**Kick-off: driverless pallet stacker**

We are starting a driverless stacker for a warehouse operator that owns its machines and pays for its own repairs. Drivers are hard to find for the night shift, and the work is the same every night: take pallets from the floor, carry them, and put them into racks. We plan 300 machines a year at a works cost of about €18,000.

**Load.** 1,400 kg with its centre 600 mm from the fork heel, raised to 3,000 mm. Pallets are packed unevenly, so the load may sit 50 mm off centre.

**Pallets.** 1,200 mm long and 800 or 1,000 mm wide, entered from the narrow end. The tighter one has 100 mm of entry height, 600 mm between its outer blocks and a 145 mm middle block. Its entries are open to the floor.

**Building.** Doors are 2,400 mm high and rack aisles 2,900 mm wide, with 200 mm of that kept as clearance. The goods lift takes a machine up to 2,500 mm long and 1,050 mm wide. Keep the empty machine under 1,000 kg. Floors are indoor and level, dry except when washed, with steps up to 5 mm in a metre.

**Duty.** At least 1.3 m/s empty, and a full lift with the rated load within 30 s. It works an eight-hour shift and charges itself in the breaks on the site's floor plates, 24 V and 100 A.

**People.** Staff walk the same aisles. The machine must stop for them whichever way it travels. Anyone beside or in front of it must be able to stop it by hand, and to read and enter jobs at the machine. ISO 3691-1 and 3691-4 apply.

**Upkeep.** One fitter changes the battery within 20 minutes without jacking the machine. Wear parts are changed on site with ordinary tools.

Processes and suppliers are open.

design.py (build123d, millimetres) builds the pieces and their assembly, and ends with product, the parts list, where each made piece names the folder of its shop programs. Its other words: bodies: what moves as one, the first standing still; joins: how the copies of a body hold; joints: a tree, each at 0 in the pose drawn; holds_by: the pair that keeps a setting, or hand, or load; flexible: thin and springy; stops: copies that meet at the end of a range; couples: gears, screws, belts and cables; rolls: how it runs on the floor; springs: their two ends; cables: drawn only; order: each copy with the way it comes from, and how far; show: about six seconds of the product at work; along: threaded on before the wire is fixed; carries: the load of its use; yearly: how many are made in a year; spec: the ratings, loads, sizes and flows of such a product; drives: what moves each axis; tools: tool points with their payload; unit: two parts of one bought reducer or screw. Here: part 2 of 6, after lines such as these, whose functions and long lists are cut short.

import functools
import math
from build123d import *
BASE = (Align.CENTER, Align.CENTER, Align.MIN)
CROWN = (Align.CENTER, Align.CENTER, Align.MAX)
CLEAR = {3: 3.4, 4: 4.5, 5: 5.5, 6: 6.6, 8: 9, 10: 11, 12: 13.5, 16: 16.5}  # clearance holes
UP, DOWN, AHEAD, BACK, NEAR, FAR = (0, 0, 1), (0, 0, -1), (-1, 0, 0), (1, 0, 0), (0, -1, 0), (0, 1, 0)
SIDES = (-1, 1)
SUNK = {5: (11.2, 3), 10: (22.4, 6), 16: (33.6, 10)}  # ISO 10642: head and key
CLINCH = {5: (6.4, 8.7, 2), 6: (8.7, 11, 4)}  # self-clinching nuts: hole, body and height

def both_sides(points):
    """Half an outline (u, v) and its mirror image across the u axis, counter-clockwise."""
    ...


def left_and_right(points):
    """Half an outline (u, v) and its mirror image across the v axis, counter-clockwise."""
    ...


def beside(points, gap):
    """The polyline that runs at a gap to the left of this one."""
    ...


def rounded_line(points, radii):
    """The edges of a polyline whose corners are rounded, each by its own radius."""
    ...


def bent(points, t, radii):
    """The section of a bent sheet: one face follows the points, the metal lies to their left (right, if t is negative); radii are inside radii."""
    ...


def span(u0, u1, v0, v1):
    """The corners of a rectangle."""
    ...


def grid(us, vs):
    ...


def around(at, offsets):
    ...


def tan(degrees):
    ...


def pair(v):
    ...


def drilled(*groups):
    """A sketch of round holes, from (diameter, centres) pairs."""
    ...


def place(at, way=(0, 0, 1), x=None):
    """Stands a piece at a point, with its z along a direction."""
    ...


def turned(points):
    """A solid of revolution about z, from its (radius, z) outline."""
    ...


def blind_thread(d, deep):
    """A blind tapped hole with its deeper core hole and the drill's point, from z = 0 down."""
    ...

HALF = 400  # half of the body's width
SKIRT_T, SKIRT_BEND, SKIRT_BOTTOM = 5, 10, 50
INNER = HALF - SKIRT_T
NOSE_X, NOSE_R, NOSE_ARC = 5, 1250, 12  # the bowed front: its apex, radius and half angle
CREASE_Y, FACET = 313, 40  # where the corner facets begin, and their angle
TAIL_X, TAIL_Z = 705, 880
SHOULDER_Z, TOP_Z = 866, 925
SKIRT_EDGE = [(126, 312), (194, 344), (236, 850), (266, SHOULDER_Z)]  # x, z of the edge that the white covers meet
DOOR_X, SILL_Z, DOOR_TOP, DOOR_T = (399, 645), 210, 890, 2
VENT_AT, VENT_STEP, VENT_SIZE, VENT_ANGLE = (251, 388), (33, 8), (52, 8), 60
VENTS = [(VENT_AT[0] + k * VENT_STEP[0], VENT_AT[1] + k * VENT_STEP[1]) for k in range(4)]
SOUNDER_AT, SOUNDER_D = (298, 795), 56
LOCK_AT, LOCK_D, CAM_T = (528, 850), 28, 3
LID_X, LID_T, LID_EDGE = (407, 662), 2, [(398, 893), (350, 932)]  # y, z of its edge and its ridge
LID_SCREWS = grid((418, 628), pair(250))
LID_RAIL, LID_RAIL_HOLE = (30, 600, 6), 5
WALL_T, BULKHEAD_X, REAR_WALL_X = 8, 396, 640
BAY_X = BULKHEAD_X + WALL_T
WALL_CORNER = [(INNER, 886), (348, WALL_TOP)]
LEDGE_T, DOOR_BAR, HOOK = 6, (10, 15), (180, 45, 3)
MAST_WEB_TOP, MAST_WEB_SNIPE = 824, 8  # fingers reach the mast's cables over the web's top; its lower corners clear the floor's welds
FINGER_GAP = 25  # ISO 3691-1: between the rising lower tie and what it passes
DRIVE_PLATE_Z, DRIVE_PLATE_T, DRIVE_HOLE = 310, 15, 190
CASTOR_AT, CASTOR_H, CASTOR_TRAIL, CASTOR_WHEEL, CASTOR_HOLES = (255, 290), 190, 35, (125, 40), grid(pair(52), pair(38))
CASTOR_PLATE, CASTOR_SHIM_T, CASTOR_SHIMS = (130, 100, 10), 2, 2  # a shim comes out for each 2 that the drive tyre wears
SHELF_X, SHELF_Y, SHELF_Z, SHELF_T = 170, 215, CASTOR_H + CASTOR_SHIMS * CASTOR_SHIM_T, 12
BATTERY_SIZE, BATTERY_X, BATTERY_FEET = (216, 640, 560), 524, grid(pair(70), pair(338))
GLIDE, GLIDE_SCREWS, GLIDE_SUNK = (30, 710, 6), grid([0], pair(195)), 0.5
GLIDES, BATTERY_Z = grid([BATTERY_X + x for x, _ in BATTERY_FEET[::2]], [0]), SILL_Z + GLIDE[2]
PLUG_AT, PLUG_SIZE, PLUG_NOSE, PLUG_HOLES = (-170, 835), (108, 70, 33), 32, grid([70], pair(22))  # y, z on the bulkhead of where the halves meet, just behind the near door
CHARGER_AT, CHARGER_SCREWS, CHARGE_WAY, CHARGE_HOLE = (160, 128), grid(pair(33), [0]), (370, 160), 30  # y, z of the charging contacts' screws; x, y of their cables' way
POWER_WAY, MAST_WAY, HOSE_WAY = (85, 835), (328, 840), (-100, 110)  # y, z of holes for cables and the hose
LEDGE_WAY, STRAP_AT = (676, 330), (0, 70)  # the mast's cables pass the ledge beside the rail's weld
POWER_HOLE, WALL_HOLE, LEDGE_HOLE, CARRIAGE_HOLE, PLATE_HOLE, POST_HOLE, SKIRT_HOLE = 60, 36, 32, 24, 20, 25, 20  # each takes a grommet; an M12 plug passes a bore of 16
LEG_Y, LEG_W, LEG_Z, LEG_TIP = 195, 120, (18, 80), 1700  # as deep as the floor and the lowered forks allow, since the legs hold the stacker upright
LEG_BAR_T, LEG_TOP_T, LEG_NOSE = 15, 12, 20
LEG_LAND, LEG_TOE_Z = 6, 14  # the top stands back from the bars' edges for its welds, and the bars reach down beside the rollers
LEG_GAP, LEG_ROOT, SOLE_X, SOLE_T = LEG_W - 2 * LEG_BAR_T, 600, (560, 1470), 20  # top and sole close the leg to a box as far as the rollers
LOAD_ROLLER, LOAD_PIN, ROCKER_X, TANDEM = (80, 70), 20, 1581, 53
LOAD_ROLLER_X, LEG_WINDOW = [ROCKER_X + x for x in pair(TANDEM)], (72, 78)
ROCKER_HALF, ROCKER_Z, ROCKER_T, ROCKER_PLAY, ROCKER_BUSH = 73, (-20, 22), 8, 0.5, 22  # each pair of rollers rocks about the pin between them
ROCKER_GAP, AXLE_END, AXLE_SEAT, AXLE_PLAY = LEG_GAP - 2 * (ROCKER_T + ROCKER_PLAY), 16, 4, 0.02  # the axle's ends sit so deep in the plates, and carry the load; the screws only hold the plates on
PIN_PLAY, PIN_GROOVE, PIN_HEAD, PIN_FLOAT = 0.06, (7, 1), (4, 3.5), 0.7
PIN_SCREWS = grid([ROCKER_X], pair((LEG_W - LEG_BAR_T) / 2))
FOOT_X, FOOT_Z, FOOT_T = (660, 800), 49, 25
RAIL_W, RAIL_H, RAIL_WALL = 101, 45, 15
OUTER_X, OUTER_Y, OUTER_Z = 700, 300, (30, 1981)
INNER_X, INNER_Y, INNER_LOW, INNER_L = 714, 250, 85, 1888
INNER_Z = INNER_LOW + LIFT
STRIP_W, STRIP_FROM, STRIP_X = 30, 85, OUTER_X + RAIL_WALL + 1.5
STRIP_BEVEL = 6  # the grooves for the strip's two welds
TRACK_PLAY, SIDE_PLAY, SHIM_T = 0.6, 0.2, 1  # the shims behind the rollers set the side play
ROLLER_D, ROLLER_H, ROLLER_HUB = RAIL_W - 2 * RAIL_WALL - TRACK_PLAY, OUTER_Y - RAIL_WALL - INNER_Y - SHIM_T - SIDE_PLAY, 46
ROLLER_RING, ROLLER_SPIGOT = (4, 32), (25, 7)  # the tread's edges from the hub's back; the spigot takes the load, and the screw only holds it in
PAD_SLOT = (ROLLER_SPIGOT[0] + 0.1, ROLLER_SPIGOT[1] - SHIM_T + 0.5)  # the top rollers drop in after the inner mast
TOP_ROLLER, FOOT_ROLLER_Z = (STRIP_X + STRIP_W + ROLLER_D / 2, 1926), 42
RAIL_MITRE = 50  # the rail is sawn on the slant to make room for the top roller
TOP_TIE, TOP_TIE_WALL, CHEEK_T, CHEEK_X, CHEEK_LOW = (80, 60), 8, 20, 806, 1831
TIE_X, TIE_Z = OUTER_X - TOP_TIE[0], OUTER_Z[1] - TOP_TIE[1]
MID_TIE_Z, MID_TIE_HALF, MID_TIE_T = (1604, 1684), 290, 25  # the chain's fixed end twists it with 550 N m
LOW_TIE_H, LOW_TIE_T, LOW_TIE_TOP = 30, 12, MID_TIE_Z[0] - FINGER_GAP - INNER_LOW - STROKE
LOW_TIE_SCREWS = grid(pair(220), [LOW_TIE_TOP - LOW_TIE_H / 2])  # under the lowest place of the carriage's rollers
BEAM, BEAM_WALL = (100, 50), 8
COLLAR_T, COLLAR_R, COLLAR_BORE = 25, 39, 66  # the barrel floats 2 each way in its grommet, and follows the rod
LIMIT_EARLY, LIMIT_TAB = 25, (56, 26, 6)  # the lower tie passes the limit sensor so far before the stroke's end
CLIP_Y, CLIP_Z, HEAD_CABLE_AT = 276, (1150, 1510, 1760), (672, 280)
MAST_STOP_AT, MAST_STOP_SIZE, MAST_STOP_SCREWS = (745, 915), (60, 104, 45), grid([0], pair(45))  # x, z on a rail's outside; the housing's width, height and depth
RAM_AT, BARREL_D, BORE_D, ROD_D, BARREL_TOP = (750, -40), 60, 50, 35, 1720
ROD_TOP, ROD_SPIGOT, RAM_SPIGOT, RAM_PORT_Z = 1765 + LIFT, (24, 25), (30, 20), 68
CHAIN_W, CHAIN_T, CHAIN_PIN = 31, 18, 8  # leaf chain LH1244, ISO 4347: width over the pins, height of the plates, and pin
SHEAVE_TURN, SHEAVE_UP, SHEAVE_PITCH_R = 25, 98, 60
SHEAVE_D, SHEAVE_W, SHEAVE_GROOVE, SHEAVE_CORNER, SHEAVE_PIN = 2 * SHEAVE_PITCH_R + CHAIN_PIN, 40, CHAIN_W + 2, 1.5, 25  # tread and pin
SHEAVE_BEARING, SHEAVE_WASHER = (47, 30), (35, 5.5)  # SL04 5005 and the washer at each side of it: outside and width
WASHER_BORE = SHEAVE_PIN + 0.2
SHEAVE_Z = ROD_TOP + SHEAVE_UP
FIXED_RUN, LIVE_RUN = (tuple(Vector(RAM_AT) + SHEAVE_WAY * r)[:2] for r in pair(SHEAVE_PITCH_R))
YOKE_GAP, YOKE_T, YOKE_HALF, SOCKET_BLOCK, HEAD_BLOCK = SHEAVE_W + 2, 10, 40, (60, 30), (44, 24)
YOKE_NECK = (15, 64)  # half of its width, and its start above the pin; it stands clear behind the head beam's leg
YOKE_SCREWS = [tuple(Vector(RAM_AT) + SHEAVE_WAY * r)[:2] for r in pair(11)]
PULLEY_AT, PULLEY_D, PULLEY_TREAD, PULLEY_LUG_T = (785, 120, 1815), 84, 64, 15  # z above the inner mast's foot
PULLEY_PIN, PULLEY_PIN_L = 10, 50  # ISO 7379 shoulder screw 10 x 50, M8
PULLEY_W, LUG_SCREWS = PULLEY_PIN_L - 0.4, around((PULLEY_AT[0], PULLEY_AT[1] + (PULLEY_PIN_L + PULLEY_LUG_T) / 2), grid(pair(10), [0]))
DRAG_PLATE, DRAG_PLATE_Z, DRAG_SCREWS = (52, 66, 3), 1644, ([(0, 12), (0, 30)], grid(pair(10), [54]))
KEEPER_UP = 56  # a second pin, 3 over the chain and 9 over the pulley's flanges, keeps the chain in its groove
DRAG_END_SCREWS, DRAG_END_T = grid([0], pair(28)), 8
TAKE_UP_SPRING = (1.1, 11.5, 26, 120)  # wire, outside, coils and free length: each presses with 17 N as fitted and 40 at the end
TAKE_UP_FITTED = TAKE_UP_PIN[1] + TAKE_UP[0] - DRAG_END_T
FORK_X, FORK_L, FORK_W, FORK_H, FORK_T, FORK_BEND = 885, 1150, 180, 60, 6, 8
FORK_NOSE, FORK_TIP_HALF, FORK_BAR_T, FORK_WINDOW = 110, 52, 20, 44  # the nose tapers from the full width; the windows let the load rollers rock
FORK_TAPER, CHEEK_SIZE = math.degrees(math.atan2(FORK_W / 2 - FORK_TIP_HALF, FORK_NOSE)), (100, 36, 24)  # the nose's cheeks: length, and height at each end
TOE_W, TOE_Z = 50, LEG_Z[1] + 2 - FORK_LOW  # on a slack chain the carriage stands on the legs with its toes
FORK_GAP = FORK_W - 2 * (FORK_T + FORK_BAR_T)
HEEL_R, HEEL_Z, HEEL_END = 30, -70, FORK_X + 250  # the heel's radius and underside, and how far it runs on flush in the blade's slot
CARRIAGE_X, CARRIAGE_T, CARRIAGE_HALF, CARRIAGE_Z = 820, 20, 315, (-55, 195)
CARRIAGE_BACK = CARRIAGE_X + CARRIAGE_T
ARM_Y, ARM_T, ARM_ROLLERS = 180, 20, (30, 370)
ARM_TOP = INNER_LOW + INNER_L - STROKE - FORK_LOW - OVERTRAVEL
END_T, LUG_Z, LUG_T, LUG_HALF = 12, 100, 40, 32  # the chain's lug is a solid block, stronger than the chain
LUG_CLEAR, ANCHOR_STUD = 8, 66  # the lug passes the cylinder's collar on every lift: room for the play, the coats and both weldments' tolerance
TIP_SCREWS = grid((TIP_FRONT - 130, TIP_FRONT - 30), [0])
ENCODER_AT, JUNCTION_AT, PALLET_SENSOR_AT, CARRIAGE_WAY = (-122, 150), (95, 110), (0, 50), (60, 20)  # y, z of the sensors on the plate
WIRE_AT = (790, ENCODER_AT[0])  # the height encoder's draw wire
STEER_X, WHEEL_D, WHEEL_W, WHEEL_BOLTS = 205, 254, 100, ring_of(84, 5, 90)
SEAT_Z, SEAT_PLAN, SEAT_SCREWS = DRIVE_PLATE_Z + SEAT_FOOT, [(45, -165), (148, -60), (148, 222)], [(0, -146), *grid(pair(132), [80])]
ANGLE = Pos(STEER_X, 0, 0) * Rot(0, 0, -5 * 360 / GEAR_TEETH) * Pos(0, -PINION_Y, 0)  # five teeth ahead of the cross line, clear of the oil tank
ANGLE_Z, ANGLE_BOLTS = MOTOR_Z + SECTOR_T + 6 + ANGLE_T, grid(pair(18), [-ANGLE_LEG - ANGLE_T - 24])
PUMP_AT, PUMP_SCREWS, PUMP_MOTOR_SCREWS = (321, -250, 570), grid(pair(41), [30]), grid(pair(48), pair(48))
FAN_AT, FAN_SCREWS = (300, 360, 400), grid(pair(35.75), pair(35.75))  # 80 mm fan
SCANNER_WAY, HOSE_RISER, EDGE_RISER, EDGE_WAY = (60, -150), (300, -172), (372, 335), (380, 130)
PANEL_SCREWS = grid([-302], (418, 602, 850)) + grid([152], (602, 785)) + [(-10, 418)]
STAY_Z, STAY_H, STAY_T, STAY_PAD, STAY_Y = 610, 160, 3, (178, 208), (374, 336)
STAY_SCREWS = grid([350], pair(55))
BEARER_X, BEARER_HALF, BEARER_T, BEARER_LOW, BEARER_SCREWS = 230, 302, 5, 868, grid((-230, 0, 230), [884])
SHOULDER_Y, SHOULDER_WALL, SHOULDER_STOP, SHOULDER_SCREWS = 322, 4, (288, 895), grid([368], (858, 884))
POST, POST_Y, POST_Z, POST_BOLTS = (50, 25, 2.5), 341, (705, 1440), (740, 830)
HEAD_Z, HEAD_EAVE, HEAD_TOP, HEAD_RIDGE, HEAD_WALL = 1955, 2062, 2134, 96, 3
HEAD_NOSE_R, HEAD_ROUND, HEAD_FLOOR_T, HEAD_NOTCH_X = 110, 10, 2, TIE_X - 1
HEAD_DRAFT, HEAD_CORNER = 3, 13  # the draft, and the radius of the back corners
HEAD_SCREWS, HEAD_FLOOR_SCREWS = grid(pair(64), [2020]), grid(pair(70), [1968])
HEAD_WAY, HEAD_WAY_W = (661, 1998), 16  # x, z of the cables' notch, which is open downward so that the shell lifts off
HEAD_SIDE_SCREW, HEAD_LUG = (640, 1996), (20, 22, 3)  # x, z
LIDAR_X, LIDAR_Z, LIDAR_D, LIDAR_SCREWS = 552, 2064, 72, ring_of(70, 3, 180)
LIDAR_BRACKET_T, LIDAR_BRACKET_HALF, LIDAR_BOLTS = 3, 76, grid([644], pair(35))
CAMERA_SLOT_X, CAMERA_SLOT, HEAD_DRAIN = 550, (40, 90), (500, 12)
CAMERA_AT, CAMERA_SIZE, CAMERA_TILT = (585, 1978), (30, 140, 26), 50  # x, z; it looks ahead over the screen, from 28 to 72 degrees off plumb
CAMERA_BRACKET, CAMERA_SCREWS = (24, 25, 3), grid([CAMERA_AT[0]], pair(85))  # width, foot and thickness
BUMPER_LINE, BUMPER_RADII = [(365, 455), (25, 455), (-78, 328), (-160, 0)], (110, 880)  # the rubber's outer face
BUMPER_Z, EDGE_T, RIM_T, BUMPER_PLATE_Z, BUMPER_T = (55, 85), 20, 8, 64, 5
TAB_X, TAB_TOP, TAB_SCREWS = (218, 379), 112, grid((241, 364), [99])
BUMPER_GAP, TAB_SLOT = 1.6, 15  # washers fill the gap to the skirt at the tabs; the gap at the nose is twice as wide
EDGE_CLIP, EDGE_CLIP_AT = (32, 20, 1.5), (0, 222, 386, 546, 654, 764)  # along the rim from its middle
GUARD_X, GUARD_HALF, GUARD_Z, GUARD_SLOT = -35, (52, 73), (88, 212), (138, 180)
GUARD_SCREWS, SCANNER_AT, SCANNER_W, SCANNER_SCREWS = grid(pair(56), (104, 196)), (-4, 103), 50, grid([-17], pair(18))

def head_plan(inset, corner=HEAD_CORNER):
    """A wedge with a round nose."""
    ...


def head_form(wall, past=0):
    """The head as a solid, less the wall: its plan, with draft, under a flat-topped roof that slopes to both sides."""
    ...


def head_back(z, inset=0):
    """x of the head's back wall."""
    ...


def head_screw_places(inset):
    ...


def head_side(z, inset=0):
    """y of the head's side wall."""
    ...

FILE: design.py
def head_side_places():
    x, z = HEAD_SIDE_SCREW
    return [place((x, side * head_side(z), z), (0, side, tan(HEAD_DRAFT)), BACK) for side in SIDES]


def make_head_shell():
    with BuildPart() as shell:
        add(head_form(0))
        add(head_form(HEAD_WALL), mode=Mode.SUBTRACT)
        with BuildSketch(Plane.XZ):  # where it sits on the mast's top tie
            Polygon(*span(HEAD_NOTCH_X, OUTER_X, HEAD_Z - 5, OUTER_Z[1]), align=None)
        extrude(amount=OUTER_Y, both=True, mode=Mode.SUBTRACT)
        with BuildSketch(Plane.XZ.offset(-OUTER_Y)):
            SlotCenterPoint((HEAD_WAY[0], OUTER_Z[1]), HEAD_WAY, HEAD_WAY_W)
        extrude(amount=OUTER_Y / 2, mode=Mode.SUBTRACT)
        with Locations((LIDAR_X, 0, HEAD_TOP)):
            Hole(LIDAR_D / 2 + 1, 5)
        with Locations(*head_screw_places(0)):
            Hole(CLEAR[5] / 2, 5)
        with Locations(*head_side_places()):
            Hole(CLEAR[4] / 2, 5)
    return shell.part


def make_head_lug():
    """Welded on the top tie, it takes the screw in the shell's side."""
    (w, leg, t), tie = HEAD_LUG, OUTER_Z[1]
    with BuildPart() as lug:
        with BuildSketch(Plane.YZ):
            add(bent([(head_side(tie, HEAD_WALL) - leg, tie), *[(head_side(z, HEAD_WALL), z) for z in (tie, tie + leg)]], t, t))
        extrude(amount=w / 2, both=True)
        with Locations(Pos(-HEAD_SIDE_SCREW[0], 0, 0) * head_side_places()[1]):
            Hole(2, 10)
    return lug.part


def make_camera_bracket():
    """Stands on the head's floor at one end of the depth camera, which its screw clamps at the tilt."""
    (w, foot, t), end, axis = CAMERA_BRACKET, CAMERA_SIZE[1] / 2, CAMERA_AT[1] - HEAD_Z - HEAD_FLOOR_T
    with BuildPart() as bracket:
        with BuildSketch(Plane.YZ):
            add(bent([(end, axis + 9), (end, 0), (end + foot, 0)], t, t))
        extrude(amount=w / 2, both=True)
        with Locations(place((0, end + t, axis), FAR)):
            Hole(CLEAR[4] / 2, t)
        with Locations((0, CAMERA_SCREWS[1][1], t)):
            Hole(2, t)
    return bracket.part


def make_head_floor():
    t = HEAD_FLOOR_T
    with BuildPart() as floor:
        with BuildSketch(Plane.XY.offset(HEAD_Z)):
            add(head_plan(HEAD_WALL + 0.5))
            Polygon(*span(TIE_X - 2 * t - 2, 800, -300, 300), align=None, mode=Mode.SUBTRACT)
        extrude(amount=t)
        with BuildSketch(Plane.XZ):
            add(bent([(TIE_X - 20, HEAD_Z), (TIE_X, HEAD_Z), (TIE_X, OUTER_Z[1] - 2)], t, t))
        extrude(amount=100, both=True)
        with BuildSketch(Plane.XY.offset(HEAD_Z)):
            add(drilled((CLEAR[4], CAMERA_SCREWS), (HEAD_DRAIN[1], [(HEAD_DRAIN[0], 0)])))
            with Locations((CAMERA_SLOT_X, 0)):
                RectangleRounded(*CAMERA_SLOT, 8)
        extrude(amount=t, mode=Mode.SUBTRACT)
        with Locations(*[place((TIE_X, y, z), BACK) for y, z in HEAD_FLOOR_SCREWS]):
            Hole(CLEAR[5] / 2, t)
    return floor.part


def make_lidar_bracket():
    t, tie = LIDAR_BRACKET_T, OUTER_Z[1]
    with BuildPart() as bracket:
        with BuildSketch(Plane.XZ):
            add(bent([(LIDAR_X - 50, LIDAR_Z - t), (TIE_X - 6, LIDAR_Z - t), (TIE_X - 6, tie), *[(head_back(z, HEAD_WALL), z) for z in (tie, HEAD_SCREWS[0][1] + 10)]], t, t))
        extrude(amount=LIDAR_BRACKET_HALF, both=True)
        with Locations(*head_screw_places(HEAD_WALL)):
            Hole(CLINCH[5][0] / 2, t + 1)
        with BuildSketch(Plane.XY.offset(tie)):
            add(drilled((CLEAR[8], LIDAR_BOLTS), (CLEAR[5], around((LIDAR_X, 0), LIDAR_SCREWS))))
        extrude(amount=LIDAR_Z - tie, mode=Mode.SUBTRACT)
    return bracket.part


# ---------------------------------------------------------------- Bumper and scanner guard
def bumper_strip(inset, t):
    """A band that follows the bumper's outer face at an inset."""
    line = beside(BUMPER_LINE + [(x, -y) for x, y in BUMPER_LINE[-2::-1]], inset)
    corner, bow = (r - inset - t for r in BUMPER_RADII)
    return line, [corner, corner, bow, corner, corner]


def edge_clip_places():
    line, radii = bumper_strip(EDGE_T + RIM_T / 2, 0)
    middle = Wire(rounded_line(line, radii))
    spots = [0.5 + side * s / middle.length for s in EDGE_CLIP_AT for side in SIDES][1:]
    return [place(middle.position_at(u) + Vector(0, 0, BUMPER_Z[1]), UP, middle.tangent_at(u)) for u in spots]


def make_bumper_rim():
    line, radii = bumper_strip(EDGE_T, RIM_T)
    with BuildPart() as rim:
        with BuildSketch(Plane.XY.offset(BUMPER_Z[0])):
            add(bent(line, RIM_T, radii))
        extrude(amount=BUMPER_Z[1] - BUMPER_Z[0])
        with Locations(*edge_clip_places()):
            add(blind_thread(4, 9), mode=Mode.SUBTRACT)
    return rim.part


def make_bumper_plate():
    line, radii = bumper_strip(EDGE_T + RIM_T, 0)
    line = [(TAB_X[1], line[0][1]), *line[1:-1], (TAB_X[1], line[-1][1])]
    with BuildPart() as plate:
        with BuildSketch():
            add(Face(Wire(rounded_line(line, radii) + [Edge.make_line(line[-1], line[0])])))
            with Locations((-BUMPER_GAP, 0)):
                add(skirt_plan(-BUMPER_GAP, TAIL_X), mode=Mode.SUBTRACT)
        extrude(amount=BUMPER_T)
    return plate.part


def make_bumper_tab():
    with BuildPart() as tab:
        with BuildSketch() as face:
            Polygon(*span(*TAB_X, BUMPER_PLATE_Z + BUMPER_T, TAB_TOP), align=None)
            fillet(face.vertices().group_by(Axis.Y)[-1], 5)
            with Locations(*TAB_SCREWS):
                SlotOverall(TAB_SLOT, CLEAR[8], mode=Mode.SUBTRACT)
        extrude(amount=BUMPER_T)
    return tab.part


def make_edge_clip():
    with BuildPart() as clip:
        with BuildSketch():
            with Locations((0, -4)):
                RectangleRounded(*EDGE_CLIP[:2], 2)
            Circle(CLEAR[4] / 2, mode=Mode.SUBTRACT)
        extrude(amount=EDGE_CLIP[2])
    return clip.part


def guard_screw_places(inset):
    """On the skirt's bowed front, square to it, pointing inward."""
    ways = [(Vector(math.sqrt(NOSE_R ** 2 - y * y), -y) / NOSE_R, z) for y, z in GUARD_SCREWS]
    return [place(Vector(NOSE_X + NOSE_R, 0, z) - way * (NOSE_R - inset), way) for way, z in ways]


def make_scanner_guard():
    with BuildPart() as guard:
        with BuildSketch(Plane.XY.offset(GUARD_Z[0])) as plan:
            Polygon(*both_sides([(GUARD_X, GUARD_HALF[0]), (GUARD_X + 22, GUARD_HALF[1]), (NOSE_X + 10, GUARD_HALF[1])]), align=None)
            fillet(plan.vertices().filter_by(lambda v: v.X < 0), 14)
        extrude(amount=GUARD_Z[1] - GUARD_Z[0])
        chamfer(guard.edges().group_by(Axis.Z)[-1].filter_by(lambda e: e.center().X < NOSE_X + 9), 6)
        with Locations((NOSE_X + NOSE_R, 0, GUARD_Z[0])):
            Cylinder(NOSE_R, 200, align=BASE, mode=Mode.SUBTRACT)
        with BuildSketch(Plane.XY.offset(GUARD_SLOT[0])):  # the scanner looks out over 180 degrees
            Polygon(*span(GUARD_X - 1, SCANNER_AT[0], -100, 100), align=None)
            Polygon(*span(GUARD_X, 20, *pair(GUARD_HALF[1] - 18)), align=None)
        extrude(amount=GUARD_SLOT[1] - GUARD_SLOT[0], mode=Mode.SUBTRACT)
        with BuildSketch(Plane.XY.offset(SCANNER_AT[1])):
            Polygon(*span(SCANNER_AT[0] - SCANNER_W / 2 - 0.5, 20, *pair(SCANNER_W / 2 + 0.5)), align=None)
        extrude(amount=GUARD_SLOT[0] - SCANNER_AT[1], mode=Mode.SUBTRACT)
        with Locations(*[place((x, y, GUARD_Z[0]), DOWN) for x, y in SCANNER_SCREWS]):
            CounterBoreHole(CLEAR[3] / 2, 3.5, 5, 16)
        with Locations(*guard_screw_places(0)):
            Hole(3, 12)
    return guard.part


# ---------------------------------------------------------------- Chassis
def skirt_line(back):
    """Corners of the skirt's outer face, from the +y side round the front to the -y side."""
    apex = (NOSE_X - NOSE_R * (1 / math.cos(math.radians(NOSE_ARC)) - 1), 0)
    crease = (apex[0] + CREASE_Y * tan(NOSE_ARC), CREASE_Y)
    half = [(back, HALF), (crease[0] + (HALF - CREASE_Y) * tan(FACET), HALF), crease]
    return half + [apex] + [(x, -y) for x, y in half[::-1]]


def skirt_radii(inset):
    return [r - inset for r in (SKIRT_BEND + SKIRT_T,) * 2 + (NOSE_R,) + (SKIRT_BEND + SKIRT_T,) * 2]


def skirt_plan(inset, back):
    """What the skirt encloses, as far as x = back."""
    line = beside(skirt_line(back), inset)
    return Face(Wire(rounded_line(line, skirt_radii(inset)) + [Edge.make_line(line[-1], line[0])]))


def make_skirt():
    """One plate wraps the front and both sides, and turns in to the mast."""
    with BuildPart() as skirt:
        with BuildSketch(Plane.XY.offset(SKIRT_BOTTOM)):
            add(bent([(TAIL_X, OUTER_Y), *skirt_line(TAIL_X), (TAIL_X, -OUTER_Y)], SKIRT_T, [SKIRT_BEND, *skirt_radii(SKIRT_T), SKIRT_BEND]))
        extrude(amount=TAIL_Z - SKIRT_BOTTOM)
        with BuildSketch(Plane.XZ):
            Polygon((0, SKIRT_EDGE[0][1]), *SKIRT_EDGE, (DOOR_X[0], SHOULDER_Z), (DOOR_X[0], SILL_Z), (DOOR_X[1], SILL_Z), (DOOR_X[1], TOP_Z), (0, TOP_Z), align=None)
            with Locations(*VENTS):
                SlotOverall(*VENT_SIZE, rotation=VENT_ANGLE)
            add(drilled((SOUNDER_D + 0.5, [SOUNDER_AT]), (CLEAR[8], TAB_SCREWS)))
        extrude(amount=HALF, both=True, mode=Mode.SUBTRACT)
        with BuildSketch(Plane.YZ):
            Polygon(*span(*pair(SCANNER_W / 2 + 2), SCANNER_AT[1] - 2, GUARD_SLOT[1]), align=None)
        extrude(amount=20, mode=Mode.SUBTRACT)
        with Locations(*guard_screw_places(0)):
            Hole(CLEAR[5] / 2, SKIRT_T + 1)
        with Locations(place((EDGE_WAY[0], HALF, EDGE_WAY[1]), FAR)):
            Hole(SKIRT_HOLE / 2, SKIRT_T)
    return skirt.part


def mirrored(points):
    return [(side * u, v) for side in SIDES for u, v in points]


def make_bulkhead():
    with BuildPart() as wall:
        with BuildSketch():
            Polygon(*left_and_right([(INNER, SKIRT_BOTTOM), *WALL_CORNER]), align=None)
            add(drilled((6, [(-u, v) for u, v in PANEL_SCREWS] + BEARER_SCREWS + [STRAP_AT] + around(PLUG_AT, PLUG_HOLES) + around(CHARGER_AT, CHARGER_SCREWS)), (8, grid(pair(POST_Y), POST_BOLTS)),
                        (CLEAR[6], mirrored(around((0, STAY_Z), STAY_SCREWS))), (CLEAR[5], mirrored(SHOULDER_SCREWS)), (CLEAR[10], around(PUMP_AT[1:], PUMP_SCREWS)),
                        (POWER_HOLE, [POWER_WAY]), (WALL_HOLE, [HOSE_WAY])), mode=Mode.SUBTRACT)
        extrude(amount=WALL_T)
    return wall.part


def make_rear_wall():
    with BuildPart() as wall:
        with BuildSketch():
            Polygon(*left_and_right([(INNER, SILL_Z), *WALL_CORNER]), align=None)
            add(drilled((WALL_HOLE, [MAST_WAY]), (26, around((0, INNER_Z), LOW_TIE_SCREWS))), mode=Mode.SUBTRACT)  # the cables' way, and the key's to the lower tie
        extrude(amount=WALL_T)
    return wall.part


def tail_plate(front):
    """The outline of a level plate that reaches from x = front to the mast."""
    return both_sides([(front, INNER), (OUTER_X - 12, INNER), (OUTER_X, INNER - 12)])


def make_battery_floor():
    with BuildPart() as floor:
        with BuildSketch():
            Polygon(*tail_plate(BAY_X), align=None)
            add(drilled((8, around((BATTERY_X, 0), BATTERY_FEET)), (5, [p for at in GLIDES for p in around(at, GLIDE_SCREWS)])), mode=Mode.SUBTRACT)
            with Locations(*grid([sum(DOOR_X) / 2], pair(INNER))):  # slots for the doors' hooks
                Rectangle(HOOK[0] + 2, 2 * HOOK[2] + 1, mode=Mode.SUBTRACT)
        extrude(amount=WALL_T)
    return floor.part


def make_battery_glide():
    """The battery slides out on two of these."""
    with BuildPart() as glide:
        with BuildSketch():
            RectangleRounded(*GLIDE[:2], 6)
            add(drilled((CLEAR[8], [(0, y) for _, y in BATTERY_FEET[:2]])), mode=Mode.SUBTRACT)
        extrude(amount=GLIDE[2])
        with Locations(*[(x, y, GLIDE[2]) for x, y in GLIDE_SCREWS]):
            CounterSinkHole(CLEAR[5] / 2, SUNK[5][0] / 2 + GLIDE_SUNK, GLIDE[2] + 1, 90)
    return glide.part


def make_ledge():
    with BuildPart() as ledge:
        with BuildSketch():
            Polygon(*tail_plate(REAR_WALL_X + WALL_T), align=None)
            add(drilled((LEDGE_HOLE, [LEDGE_WAY])), mode=Mode.SUBTRACT)
            with Locations((INNER_X - LOW_TIE_T, 0)):  # fingers on the ledge stay clear of the lower tie
                RectangleRounded(2 * FINGER_GAP, 2 * (OUTER_Y - RAIL_H), 5, mode=Mode.SUBTRACT)
        extrude(amount=LEDGE_T)
    return ledge.part


def make_mast_web():
    """Ties an outer rail to the rear wall, and closes a box with both and the skirt."""
    with BuildPart() as web:
        with BuildSketch() as side:
            Polygon(*span(REAR_WALL_X + WALL_T, OUTER_X, SILL_Z, MAST_WEB_TOP), align=None)
            chamfer(side.vertices().group_by(Axis.Y)[0], MAST_WEB_SNIPE)
        extrude(amount=WALL_T)
    return web.part


def make_drive_plate():
    with BuildPart() as plate:
        with BuildSketch():
            add(skirt_plan(SKIRT_T, BULKHEAD_X))
            add(drilled((DRIVE_HOLE, [(STEER_X, 0)]), (12, around((STEER_X, 0), SEAT_SCREWS)), (6, [tuple((ANGLE * Pos(*at)).position)[:2] for at in ANGLE_BOLTS]),
                        (WALL_HOLE, [HOSE_RISER]), (CHARGE_HOLE, [CHARGE_WAY]), (PLATE_HOLE, [SCANNER_WAY, EDGE_RISER])), mode=Mode.SUBTRACT)
        extrude(amount=DRIVE_PLATE_T)
    return plate.part


def make_castor_shelf():
    with BuildPart() as shelf:
        with BuildSketch():
            Polygon((SHELF_X, INNER), (SHELF_X, SHELF_Y + 20), (SHELF_X + 20, SHELF_Y), (BULKHEAD_X, SHELF_Y), (BULKHEAD_X, INNER), align=None)
            add(drilled((10, around(CASTOR_AT, CASTOR_HOLES)), (PLATE_HOLE, [EDGE_RISER])), mode=Mode.SUBTRACT)
        extrude(amount=SHELF_T / 2, both=True)
    return shelf.part


def make_castor_shim():
    with BuildPart() as shim:
        with BuildSketch():
            RectangleRounded(*CASTOR_PLATE)
            add(drilled((CLEAR[10], CASTOR_HOLES)), mode=Mode.SUBTRACT)
        extrude(amount=CASTOR_SHIM_T)
    return shim.part


def make_door_bar():
    with BuildPart() as bar:
        Box(REAR_WALL_X - BAY_X, *DOOR_BAR)
    return bar.part


def make_lid_rail():
    with BuildPart() as rail:
        with BuildSketch():
            Rectangle(*LID_RAIL[:2])
            add(drilled((5, [(LID_RAIL_HOLE, y) for _, y in LID_SCREWS[:2]])), mode=Mode.SUBTRACT)
        extrude(amount=LID_RAIL[2])
    return rail.part


def make_fan_bracket():
    x, y, z = FAN_AT
    with BuildPart() as bracket:
        with BuildSketch():
            Polygon(*span(x - 48, x + 48, DRIVE_PLATE_Z, z + 48), align=None)
            add(drilled((76, [(x, z)]), (4, around((x, z), FAN_SCREWS))), mode=Mode.SUBTRACT)
        extrude(amount=SKIRT_T)
    return bracket.part


def make_battery_lid():
    with BuildPart() as lid:
        with BuildSketch(Plane.YZ.offset(LID_X[0])):
            add(bent(left_and_right(LID_EDGE), LID_T, LID_T))
        extrude(amount=LID_X[1] - LID_X[0])
        with Locations(*[(x, y, LID_EDGE[1][1]) for x, y in LID_SCREWS]):
            Hole(CLEAR[5] / 2, LID_T)
    return lid.part


def make_door():
    with BuildPart() as door:
        with BuildSketch() as face:
            Polygon(*span(DOOR_X[0] + 1, DOOR_X[1] - 1, SILL_Z, DOOR_TOP), align=None)
            fillet(face.vertices(), 3)
            add(drilled((LOCK_D + 0.3, [LOCK_AT])), mode=Mode.SUBTRACT)
        extrude(amount=DOOR_T)
    return door.part


def make_door_hook():
    """Drops into a slot in the battery floor, behind the sill."""
    with BuildPart() as hook:
        with BuildSketch() as face:
            Rectangle(*HOOK[:2])
            chamfer(face.vertices().group_by(Axis.Y)[0], 5)
        extrude(amount=HOOK[2])
    return hook.part


# ---------------------------------------------------------------- Legs
def make_leg_bar():
    low, top, axle = LEG_Z[0], LEG_Z[1] - LEG_TOP_T, LOAD_ROLLER[0] / 2
    with BuildPart() as bar:
        with BuildSketch() as side:
            Polygon((BAY_X, SKIRT_BOTTOM), (BAY_X + 120, low), (LOAD_ROLLER_X[0] - 55, low), (LOAD_ROLLER_X[0] - 35, LEG_TOE_Z), (LOAD_ROLLER_X[1] + 22, LEG_TOE_Z),
                    (LEG_TIP, top - LEG_NOSE), (LEG_TIP, top), (OUTER_X, top), (OUTER_X, SILL_Z - WALL_T), (BAY_X, SILL_Z - WALL_T), align=None)
            add(drilled((LOAD_PIN, [(ROCKER_X, axle)])), mode=Mode.SUBTRACT)
        extrude(amount=LEG_BAR_T)
        with Locations(place((ROCKER_X, top, LEG_BAR_T / 2), FAR)):  # the pin's set screw
            Hole(3, top - axle)
    return bar.part


def make_leg_top():
    with BuildPart() as top:
        with BuildSketch():
            Polygon(*both_sides([(LEG_ROOT, LEG_GAP / 2), (OUTER_X, LEG_GAP / 2), (OUTER_X, LEG_W / 2 - LEG_LAND), (SOLE_X[1] - 40, LEG_W / 2 - LEG_LAND), (SOLE_X[1], LEG_W / 2),
                                 (LEG_TIP - 8, LEG_W / 2), (LEG_TIP, LEG_W / 2 - 8)]), align=None)
            with Locations(*grid(LOAD_ROLLER_X, [0])):
                RectangleRounded(*LEG_WINDOW, 5, mode=Mode.SUBTRACT)
            add(drilled((CLEAR[6], PIN_SCREWS)), mode=Mode.SUBTRACT)
        extrude(amount=LEG_TOP_T)
    return top.part


def make_leg_sole():
    with BuildPart() as sole:
        Box(SOLE_X[1] - SOLE_X[0], LEG_GAP, SOLE_T, align=BASE)
    return sole.part


def make_leg_nose():
    with BuildPart() as nose:
        Box(LEG_NOSE, LEG_GAP, LEG_NOSE)
    return nose.part


def make_roller_pin():
    """The rocker's pivot slides through both bars and ends flush, so that the fork passes over it; a set screw stands in each groove."""
    r, end, (wide, deep) = (LOAD_PIN - PIN_PLAY) / 2, LEG_W / 2, PIN_GROOVE
    outer, inner = (end - LEG_BAR_T / 2 + half for half in pair(wide / 2)[::-1])
    return turned(both_sides([(0, end), (r - 1, end), (r, end - 1), (r, outer), (LOAD_PIN / 2 - deep, outer), (LOAD_PIN / 2 - deep, inner), (r, inner)]))


def make_rocker_plate():
    """One side of the bogie that shares a leg's load between its two rollers; the pivot is the origin."""
    with BuildPart() as plate:
        with BuildSketch() as side:
            Polygon(*span(*pair(ROCKER_HALF), *ROCKER_Z), align=None)
            fillet(side.vertices().group_by(Axis.Y)[0], 18)
            add(drilled((ROCKER_BUSH, [(0, 0)])), mode=Mode.SUBTRACT)
        extrude(amount=ROCKER_T / 2, both=True)
        with Locations(*[(x, 0, ROCKER_T / 2) for x in pair(TANDEM)]):  # the flush screws, on the outside
            CounterSinkHole(CLEAR[5] / 2, SUNK[5][0] / 2, ROCKER_T + 1, 90)
        with Locations(*[(x, 0, -ROCKER_T / 2) for x in pair(TANDEM)]):  # the axles' seats, on the inside
            Cylinder(AXLE_END / 2, AXLE_SEAT, align=BASE, mode=Mode.SUBTRACT)
    return plate.part


def make_roller_axle():
    """The rocker's plates slide on its ends, up to the shoulders, and a flush screw holds each."""
    r, stub, shoulder = (LOAD_PIN - AXLE_PLAY) / 2, (AXLE_END - AXLE_PLAY) / 2, ROCKER_GAP / 2
    end = shoulder + AXLE_SEAT - 0.2
    with BuildPart() as axle:
        add(turned(both_sides([(0, end), (stub - 0.5, end), (stub, end - 0.5), (stub, shoulder), (r - 0.5, shoulder), (r, shoulder - 0.5)])))
        with Locations(place((0, 0, end), UP), place((0, 0, -end), DOWN)):
            add(blind_thread(5, 9), mode=Mode.SUBTRACT)
    return axle.part


def make_foot_plate():
    edge = RAM_AT[0] + BARREL_D / 2 + 4
    with BuildPart() as plate:
        with BuildSketch():
            Polygon(*span(*FOOT_X, *pair(LEG_Y - LEG_W / 2)), align=None)
            add(drilled((RAM_SPIGOT[0] + 0.5, [RAM_AT])), mode=Mode.SUBTRACT)
            with Locations((edge, RAM_AT[1])):
                RectangleRounded(50, 70, 12, align=(Align.MIN, Align.CENTER), mode=Mode.SUBTRACT)
        extrude(amount=FOOT_T)
        with Locations((*WIRE_AT, FOOT_T)):
            add(blind_thread(5, 11), mode=Mode.SUBTRACT)
        with Locations(place((edge, RAM_AT[1], FOOT_T - RAM_SPIGOT[1] / 2), BACK)):  # a set screw keeps the barrel's spigot in
            Hole(4, edge - RAM_AT[0])
    return plate.part


# ---------------------------------------------------------------- Outer mast
def rail_section(x, y):
    """The mast channel, open toward the middle: its front at x, its back at y."""
    w, h, t = RAIL_W, RAIL_H, RAIL_WALL
    return [(x, y), (x, y - h), (x + t, y - h), (x + t, y - t), (x + w - t, y - t), (x + w - t, y - h), (x + w, y - h), (x + w, y)]


def rail_top(x):
    return OUTER_Z[1] - (x - OUTER_X) * tan(RAIL_MITRE)

def outer_rail():
    with BuildPart() as rail:
        with BuildSketch(Plane.XY.offset(OUTER_Z[0])):
            Polygon(*rail_section(OUTER_X, OUTER_Y), align=None)
        extrude(amount=OUTER_Z[1] - OUTER_Z[0])
        split(bisect_by=Plane((OUTER_X, 0, OUTER_Z[1]), z_dir=(tan(RAIL_MITRE), 0, 1)), keep=Keep.BOTTOM)
        with Locations(*[place((x, OUTER_Y, z), FAR) for x, z in around(MAST_STOP_AT, MAST_STOP_SCREWS)]):  # blind, since rollers run inside
            add(blind_thread(5, 8), mode=Mode.SUBTRACT)
    return rail.part


def make_far_outer_rail():
    with BuildPart() as rail:
        add(outer_rail())
        with Locations(*[place((OUTER_X, CLIP_Y, z), AHEAD) for z in CLIP_Z]):
            Hole(2.5, RAIL_WALL)
    return rail.part


def make_near_outer_rail():
    with BuildPart() as rail:
        add(outer_rail().mirror(Plane.XZ))
    return rail.part


def make_mast_cheek():
    with BuildPart() as cheek:
        with BuildSketch() as side:
            Polygon((TIE_X, OUTER_Z[1]), (TIE_X, TIE_Z), (TIE_X + 22, TIE_Z), (OUTER_X + 48, CHEEK_LOW), (CHEEK_X, CHEEK_LOW), (CHEEK_X, OUTER_Z[1]), align=None)
            fillet(side.vertices().filter_by(lambda v: v.X > OUTER_X), 14)
            add(drilled((26, [TOP_ROLLER])), mode=Mode.SUBTRACT)
        extrude(amount=CHEEK_T)
    return cheek.part


def roller_pad_blank():
    front, rear = OUTER_X + 20, CHEEK_X - 2
    with BuildPart() as pad:
        with BuildSketch():
            Polygon((front, rail_top(front)), (rear - 8, rail_top(rear - 8)), (rear, rail_top(rear - 8)), (rear, OUTER_Z[1]), (front, OUTER_Z[1]), align=None)
            add(drilled((CLEAR[16], [TOP_ROLLER])), mode=Mode.SUBTRACT)
        extrude(amount=RAIL_WALL)
    return pad.part


def make_far_roller_pad():
    """The top roller's spigot drops into the slot, whose flank takes the load."""
    with BuildPart() as pad:
        add(roller_pad_blank())
        with BuildSketch(Plane.XY.offset(RAIL_WALL)):
            SlotCenterPoint((TOP_ROLLER[0], OUTER_Z[1]), TOP_ROLLER, PAD_SLOT[0])
        extrude(amount=-PAD_SLOT[1], mode=Mode.SUBTRACT)
    return pad.part


def make_near_roller_pad():
    with BuildPart() as pad:
        add(make_far_roller_pad().mirror(Plane.XY.offset(RAIL_WALL / 2)))
    return pad.part


def make_top_tie():
    w, h = TOP_TIE
    with BuildPart() as tie:
        with BuildSketch(Plane.XZ):
            with Locations((TIE_X + w / 2, TIE_Z + h / 2)):
                RectangleRounded(w, h, TOP_TIE_WALL + 1)
                RectangleRounded(w - 2 * TOP_TIE_WALL, h - 2 * TOP_TIE_WALL, 1, mode=Mode.SUBTRACT)
        extrude(amount=OUTER_Y, both=True)
        with Locations(*[(x, y, OUTER_Z[1]) for x, y in LIDAR_BOLTS]):
            Hole(4, TOP_TIE_WALL)
        with Locations(*[place((TIE_X, y, z), AHEAD) for y, z in HEAD_FLOOR_SCREWS]):
            Hole(2.5, TOP_TIE_WALL)
        with Locations((*HEAD_CABLE_AT, OUTER_Z[1])):
            Hole(POST_HOLE / 2, h)
    return tie.part


def make_middle_tie():
    with BuildPart() as tie:
        with BuildSketch():
            Polygon(*span(*pair(MID_TIE_HALF), *MID_TIE_Z), align=None)
        extrude(amount=MID_TIE_T)
        with Locations(*[place((y, z, 0), DOWN) for y, z in around((PULLEY_AT[1], DRAG_PLATE_Z), DRAG_SCREWS[0])]):
            add(blind_thread(5, 11), mode=Mode.SUBTRACT)
    return tie.part


def make_cylinder_collar():
    """Steadies the barrel in a grommet, and holds the chain's fixed anchor."""
    with BuildPart() as collar:
        with BuildSketch():
            Polygon((OUTER_X, FIXED_RUN[1] - 38), (FIXED_RUN[0] + 18, FIXED_RUN[1] - 16), (RAM_AT[0] + 10, RAM_AT[1] - 30), (RAM_AT[0] - 5, RAM_AT[1] + 36), (OUTER_X, RAM_AT[1] + 64), align=None)
            with Locations(RAM_AT):
                Circle(COLLAR_R)
            add(drilled((COLLAR_BORE, [RAM_AT]), (CLEAR[16], [FIXED_RUN])), mode=Mode.SUBTRACT)
        extrude(amount=COLLAR_T)
    return collar.part


def make_sensor_tab():
    """Welded on the far outer rail, with the limit sensor at the origin."""
    w, h, t = LIMIT_TAB
    with BuildPart() as tab:
        with BuildSketch():
            with Locations(((h - w) / 2, 0)):
                RectangleRounded(w, h, 3)
            Circle(6, mode=Mode.SUBTRACT)
        extrude(amount=-t)
    return tab.part


def make_drag_chain_plate():
    with BuildPart() as plate:
        with BuildSketch():
            RectangleRounded(*DRAG_PLATE[:2], 2, align=(Align.CENTER, Align.MIN))
            add(drilled((CLEAR[5], DRAG_SCREWS[0]), (CLEAR[4], DRAG_SCREWS[1])), mode=Mode.SUBTRACT)
        extrude(amount=DRAG_PLATE[2])
    return plate.part


# ---------------------------------------------------------------- Inner mast, with z from its foot
def make_far_inner_rail():
    with BuildPart() as rail:
        with BuildSketch():
            Polygon(*rail_section(INNER_X, INNER_Y), align=None)
        extrude(amount=INNER_L)
        with Locations(place((OUTER_X + RAIL_W / 2, INNER_Y - RAIL_WALL, FOOT_ROLLER_Z), NEAR)):
            CounterSinkHole(ROLLER_SPIGOT[0] / 2, SUNK[16][0] / 2, RAIL_WALL + 1, 90)
        with Locations(*[place((INNER_X, y, z), AHEAD) for y, z in LOW_TIE_SCREWS if y > 0]):
            Hole(5, RAIL_WALL)
    return rail.part


def make_near_inner_rail():
    with BuildPart() as rail:
        add(make_far_inner_rail().mirror(Plane.XZ))
    return rail.part


def make_guide_strip():
    """The top roller's track, which makes a J section of the inner rail. Both edges that meet the rail are bevelled: their welds fill the grooves over the whole length and are dressed flush,
    so that no bead stands in the roller's way. The roller presses it with 810 MPa at rated load and 930 in a stop, so it is of wear steel."""
    with BuildPart() as strip:
        Box(INNER_L - STRIP_FROM, STRIP_W, STRIP_W, align=(Align.MIN, Align.CENTER, Align.MAX))
        chamfer(strip.edges().filter_by(Axis.X).group_by(Axis.Z)[-1], STRIP_BEVEL)
    return strip.part


def make_roller_shim():
    return make_washer(ROLLER_SPIGOT[0] + 0.5, ROLLER_HUB, SHIM_T)


def make_head_beam():
    """An angle over the top of both rails; its inside corner is the origin's x and z."""
    (w, h), t = BEAM, BEAM_WALL
    with BuildPart() as beam:
        with BuildSketch(Plane.XZ):
            Polygon((-t, t), (-t, t - h), (0, t - h), (0, 0), (w - t, 0), (w - t, t), align=None)
        extrude(amount=INNER_Y, both=True)
        with Locations(*[(x - INNER_X, y, t) for x, y in YOKE_SCREWS]):
            Hole(CLEAR[8] / 2, t)
        with Locations(*[(x - INNER_X, y, t) for x, y in LUG_SCREWS]):
            Hole(CLEAR[5] / 2, t)
    return beam.part


def make_lower_tie():
    with BuildPart() as tie:
        with BuildSketch():
            with Locations((0, LOW_TIE_TOP)):
                RectangleRounded(2 * INNER_Y, LOW_TIE_H, 5, align=(Align.CENTER, Align.MAX))
        extrude(amount=LOW_TIE_T)
        with Locations(*[place((y, z, 0), DOWN) for y, z in LOW_TIE_SCREWS]):
            CounterSinkHole(CLEAR[10] / 2, SUNK[10][0] / 2, LOW_TIE_T + 1, 90)
    return tie.part


YOKE_TOP = INNER_Z + INNER_L - SHEAVE_Z


def make_yoke_plate():
    """One of the two plates that carry the sheave's pin, drawn about the pin."""
    with BuildPart() as plate:
        with BuildSketch() as side:
            Polygon(*left_and_right([(SOCKET_BLOCK[0] / 2, 6 - SHEAVE_UP), (YOKE_HALF, -60), (YOKE_HALF, 15), YOKE_NECK, (YOKE_NECK[0], YOKE_TOP - 6)]), align=None)
            fillet(side.vertices().filter_by(lambda v: abs(v.Y) < 70), 30)
            Circle(SHEAVE_PIN / 2, mode=Mode.SUBTRACT)
        extrude(amount=YOKE_T)
        with Locations(place((YOKE_HALF, 0, YOKE_T / 2), BACK)):  # a set screw keeps the pin from turning
            Hole(3, YOKE_HALF)
    return plate.part


def make_rod_socket():
    w, h = SOCKET_BLOCK
    with BuildPart() as socket:
        Box(w, YOKE_GAP, h, align=BASE)
        Hole(ROD_SPIGOT[0] / 2, h)
        with Locations(place((w / 2, 0, h / 2), BACK)):
            Hole(4, w / 2)
    return socket.part


def make_yoke_block():
    w, h = HEAD_BLOCK
    with BuildPart() as block:
        Box(w, YOKE_GAP, h, align=CROWN)
        with Locations(*grid(pair(math.dist(YOKE_SCREWS[0], RAM_AT)), [0])):
            Hole(4, h)
    return block.part


def make_sheave():
    """Tread, groove and flanges to ISO 4347 for the leaf chain LH1244; the flanges guide it by its pins' heads."""
    r, tread, w, g = SHEAVE_D / 2, SHEAVE_PITCH_R - CHAIN_T / 2, SHEAVE_W / 2, SHEAVE_GROOVE / 2
    with BuildPart() as sheave:
        add(turned(both_sides([(SHEAVE_BEARING[0] / 2, w - 0.5), (SHEAVE_BEARING[0] / 2 + 0.5, w), (r - 0.5, w), (r, w - 0.5), (r, g), (tread, g)])))
        fillet(sheave.edges().filter_by(GeomType.CIRCLE).filter_by(lambda e: abs(e.radius - tread) < 0.1), SHEAVE_CORNER)
    return sheave.part


def make_sheave_washer():
    """Bears on the bearing's inner ring, and keeps the sheave off the yoke plate."""
    return make_washer(WASHER_BORE, *SHEAVE_WASHER)


CIRCLIP = (23.9, 4.4, 3, 4.2)  # DIN 471 for 25: groove, lug, width and gap; 1.2 thick in a groove of 1.3
PIN_GRIP = YOKE_GAP + 2 * YOKE_T + PIN_FLOAT
PIN_TIP = PIN_GRIP + 4.5


def make_sheave_pin():
    """It slides through both yoke plates; its head bears on z = 0, and a circlip closes the grip."""
    r, groove, high, rim = (SHEAVE_PIN - PIN_PLAY) / 2, CIRCLIP[0] / 2, PIN_HEAD[0], SHEAVE_PIN / 2 + PIN_HEAD[1]
    return turned([(0, high), (rim - 0.5, high), (rim, high - 0.5), (rim, 0), (r, 0), (r, -PIN_GRIP), (groove, -PIN_GRIP), (groove, -PIN_GRIP - 1.3), (r, -PIN_GRIP - 1.3),
                   (r, 1 - PIN_TIP), (r - 1, -PIN_TIP), (0, -PIN_TIP)])


def make_pulley():
    r, w = PULLEY_D / 2, PULLEY_W / 2
    return turned(both_sides([(PULLEY_PIN / 2 + 0.1, w), (r - 0.5, w), (r, w - 0.5), (r, w - 4), (PULLEY_TREAD / 2, w - 4)]))


def make_pulley_lug():
    up = INNER_L - PULLEY_AT[2]
    with BuildPart() as lug:
        with BuildSketch() as side:
            Polygon(*span(-18, 18, -18, up), align=None)
            fillet(side.vertices().group_by(Axis.Y)[0], 15)
            add(drilled((8, [(0, 0), (0, KEEPER_UP)])), mode=Mode.SUBTRACT)
        extrude(amount=PULLEY_LUG_T)
        with Locations(*[place((x - PULLEY_AT[0], up, PULLEY_LUG_T / 2), FAR) for x, _ in LUG_SCREWS]):
            add(blind_thread(5, 10), mode=Mode.SUBTRACT)
    return lug.part


# ---------------------------------------------------------------- Carriage, with z from the top of the forks
CARRIAGE_UNITS = {"Height encoder": (ENCODER_AT, (60, 88, 60)), "Junction box": (JUNCTION_AT, (90, 100, 36)), "Pallet sensor": (PALLET_SENSOR_AT, (70, 90, 38))}


def ears(name):
    """The two screws of a unit on the carriage plate, from its middle."""
    return grid([0], pair(CARRIAGE_UNITS[name][1][1] / 2 - 7))


def make_carriage_plate():
    (low, top), gap = CARRIAGE_Z, FORK_GAP / 2
    with BuildPart() as plate:
        with BuildSketch() as face:
            toe = around((LEG_Y, 0), [(-TOE_W / 2 - 6, -FORK_T), (-TOE_W / 2, TOE_Z), (TOE_W / 2, TOE_Z), (TOE_W / 2 + 6, -FORK_T)])
            Polygon(*left_and_right([(LEG_Y - gap, low), (LEG_Y - gap, -FORK_T), *toe, (LEG_Y + gap, -FORK_T), (LEG_Y + gap, low), (CARRIAGE_HALF, low), (CARRIAGE_HALF, top - 25), (CARRIAGE_HALF - 25, top)]), align=None)
            fillet(face.vertices().filter_by(lambda v: v.Y == -FORK_T), 6)
            add(drilled((5, [p for name, (at, _) in CARRIAGE_UNITS.items() for p in around(at, ears(name))]), (CARRIAGE_HOLE, [CARRIAGE_WAY])), mode=Mode.SUBTRACT)
        extrude(amount=CARRIAGE_T)
        with Locations(*[place((PULLEY_AT[1] + y, top, CARRIAGE_T / 2), FAR) for _, y in DRAG_END_SCREWS]):
            add(blind_thread(6, 13), mode=Mode.SUBTRACT)
    return plate.part


def make_far_roller_arm():
    x, low = INNER_X + RAIL_W / 2, 1 - FORK_T
    with BuildPart() as arm:
        with BuildSketch() as side:
            Polygon((x - 34, low), (CARRIAGE_X, low), (CARRIAGE_X, CARRIAGE_Z[1] + 60), (x + 34, ARM_TOP), (x - 34, ARM_TOP), align=None)
            fillet(side.vertices().filter_by(lambda v: v.X < CARRIAGE_X - 1), 20)
        extrude(amount=ARM_T)
        with Locations(*[(x, z, ARM_T) for z in ARM_ROLLERS]):
            CounterSinkHole(ROLLER_SPIGOT[0] / 2, SUNK[16][0] / 2, ARM_T + 1, 90)
    return arm.part


def make_near_roller_arm():
    with BuildPart() as arm:
        add(make_far_roller_arm().mirror(Plane.XY.offset(ARM_T / 2)))
    return arm.part


def make_take_up_spring():
    """Presses the drag chain's moving end down, and so keeps the chain just taut."""
    wire, outside = TAKE_UP_SPRING[:2]
    return make_washer(outside - 2 * wire, outside, TAKE_UP_FITTED)


def make_carriage_end():
    with BuildPart() as end:
        with BuildSketch():
            Polygon((CARRIAGE_BACK, -35), (FORK_X, -35), (FORK_X, 100), (CARRIAGE_BACK, CARRIAGE_Z[1] - 30), align=None)
        extrude(amount=END_T)
    return end.part


def make_anchor_lug():
    """Its flank toward the cylinder is cut back in an arc round the collar."""
    x, y = LIVE_RUN
    with BuildPart() as lug:
        with BuildSketch() as plan:
            Polygon((x - 20, y - LUG_HALF), (CARRIAGE_X, y - LUG_HALF), (CARRIAGE_X, y + LUG_HALF), (x - 20, y + 18), align=None)
            with Locations(RAM_AT):
                Circle(COLLAR_R + LUG_CLEAR, mode=Mode.SUBTRACT)
            fillet(plan.vertices().group_by(Axis.X)[0], 8)
            add(drilled((CLEAR[16], [LIVE_RUN])), mode=Mode.SUBTRACT)
        extrude(amount=LUG_T)
    return lug.part


def make_fork_blade():
    """A pressed channel that nests over a leg. Web and flanges run on to the carriage plate, and are welded lengthwise to the heels, which rise through two slots."""
    half, tip = FORK_W / 2, FORK_X + FORK_L
    flat = half - FORK_T - FORK_BEND - 2
    with BuildPart() as blade:
        with BuildSketch(Plane.YZ.offset(CARRIAGE_BACK)):
            add(bent(left_and_right([(half, -FORK_H), (half, 0)]), FORK_T, FORK_BEND))
        extrude(amount=tip - FORK_NOSE - CARRIAGE_BACK)
        with BuildSketch():
            for side in SIDES:
                Polygon(*span(CARRIAGE_BACK, HEEL_END, *sorted((side * (FORK_GAP / 2 - 0.5), side * half))), align=None)
        extrude(amount=-FORK_T - FORK_BEND - 2, mode=Mode.SUBTRACT)
        with BuildSketch(Plane.XZ):
            Polygon((LEG_TIP, -FORK_H), (tip - FORK_NOSE, -FORK_H), (tip - FORK_NOSE, 18 - FORK_H), align=None)
        extrude(amount=half, both=True, mode=Mode.SUBTRACT)
        with BuildSketch() as nose:
            relief = tip - FORK_NOSE + FORK_T
            Polygon(*both_sides([(tip - FORK_NOSE, flat), (relief, flat), (relief, half - FORK_T * tan(FORK_TAPER)), (tip, FORK_TIP_HALF)]), align=None)
            fillet(nose.vertices().group_by(Axis.X)[-1], 12)
        extrude(amount=-FORK_T)
        with BuildSketch(), Locations(*grid(LOAD_ROLLER_X, [0])):
            RectangleRounded(FORK_WINDOW, LEG_WINDOW[1], 10)
        extrude(amount=-FORK_T, mode=Mode.SUBTRACT)
        with Locations(*TIP_SCREWS):
            CounterSinkHole(CLEAR[5] / 2, SUNK[5][0] / 2, FORK_T + 1, 90)
    return blade.part


def make_fork_cheek():
    """Carries a flange on under the nose's edge, so that a pallet's block slides along it."""
    length, root, tip = CHEEK_SIZE
    with BuildPart() as cheek:
        with BuildSketch() as side:
            Polygon((0, 0), (0, -root), (length, -tip), (length, 0), align=None)
            fillet(side.vertices().group_by(Axis.X)[-1].sort_by(Axis.Y)[0], 12)
        extrude(amount=FORK_T / 2, both=True)
    return cheek.part


def fork_cheek_place(side):
    """On a blade: flush with the nose's edge, and touching the flange's end."""
    return Pos(FORK_X + FORK_L - FORK_NOSE, side * FORK_W / 2, -FORK_T) * Rot(0, 0, -side * FORK_TAPER) * Pos(FORK_T * tan(FORK_TAPER), -side * FORK_T / 2) * Rot(90, 0, 0)


def make_fork_bar():
    """Stiffens a flange of the blade. Toward the carriage it deepens, rises through the blade's slot and sweeps up as the heel, all in one piece."""
    top = -FORK_T - FORK_BEND
    with BuildPart() as bar:
        with BuildSketch() as side:
            Polygon((CARRIAGE_BACK, CARRIAGE_Z[0]), (CARRIAGE_BACK + 20, HEEL_Z), (HEEL_END + 50, HEEL_Z), (HEEL_END + 250, CARRIAGE_Z[0]), (LEG_TIP - 100, CARRIAGE_Z[0]), (LEG_TIP + 150, top - 18), (LEG_TIP + 150, top),
                    (HEEL_END, top), (HEEL_END, 0), (FORK_X, 0), (FORK_X, 100), (CARRIAGE_BACK, CARRIAGE_Z[1] - 30), align=None)
            fillet(side.vertices().filter_by(lambda v: (v.X, v.Y) == (FORK_X, 0)), HEEL_R)
        extrude(amount=FORK_BAR_T)
    return bar.part
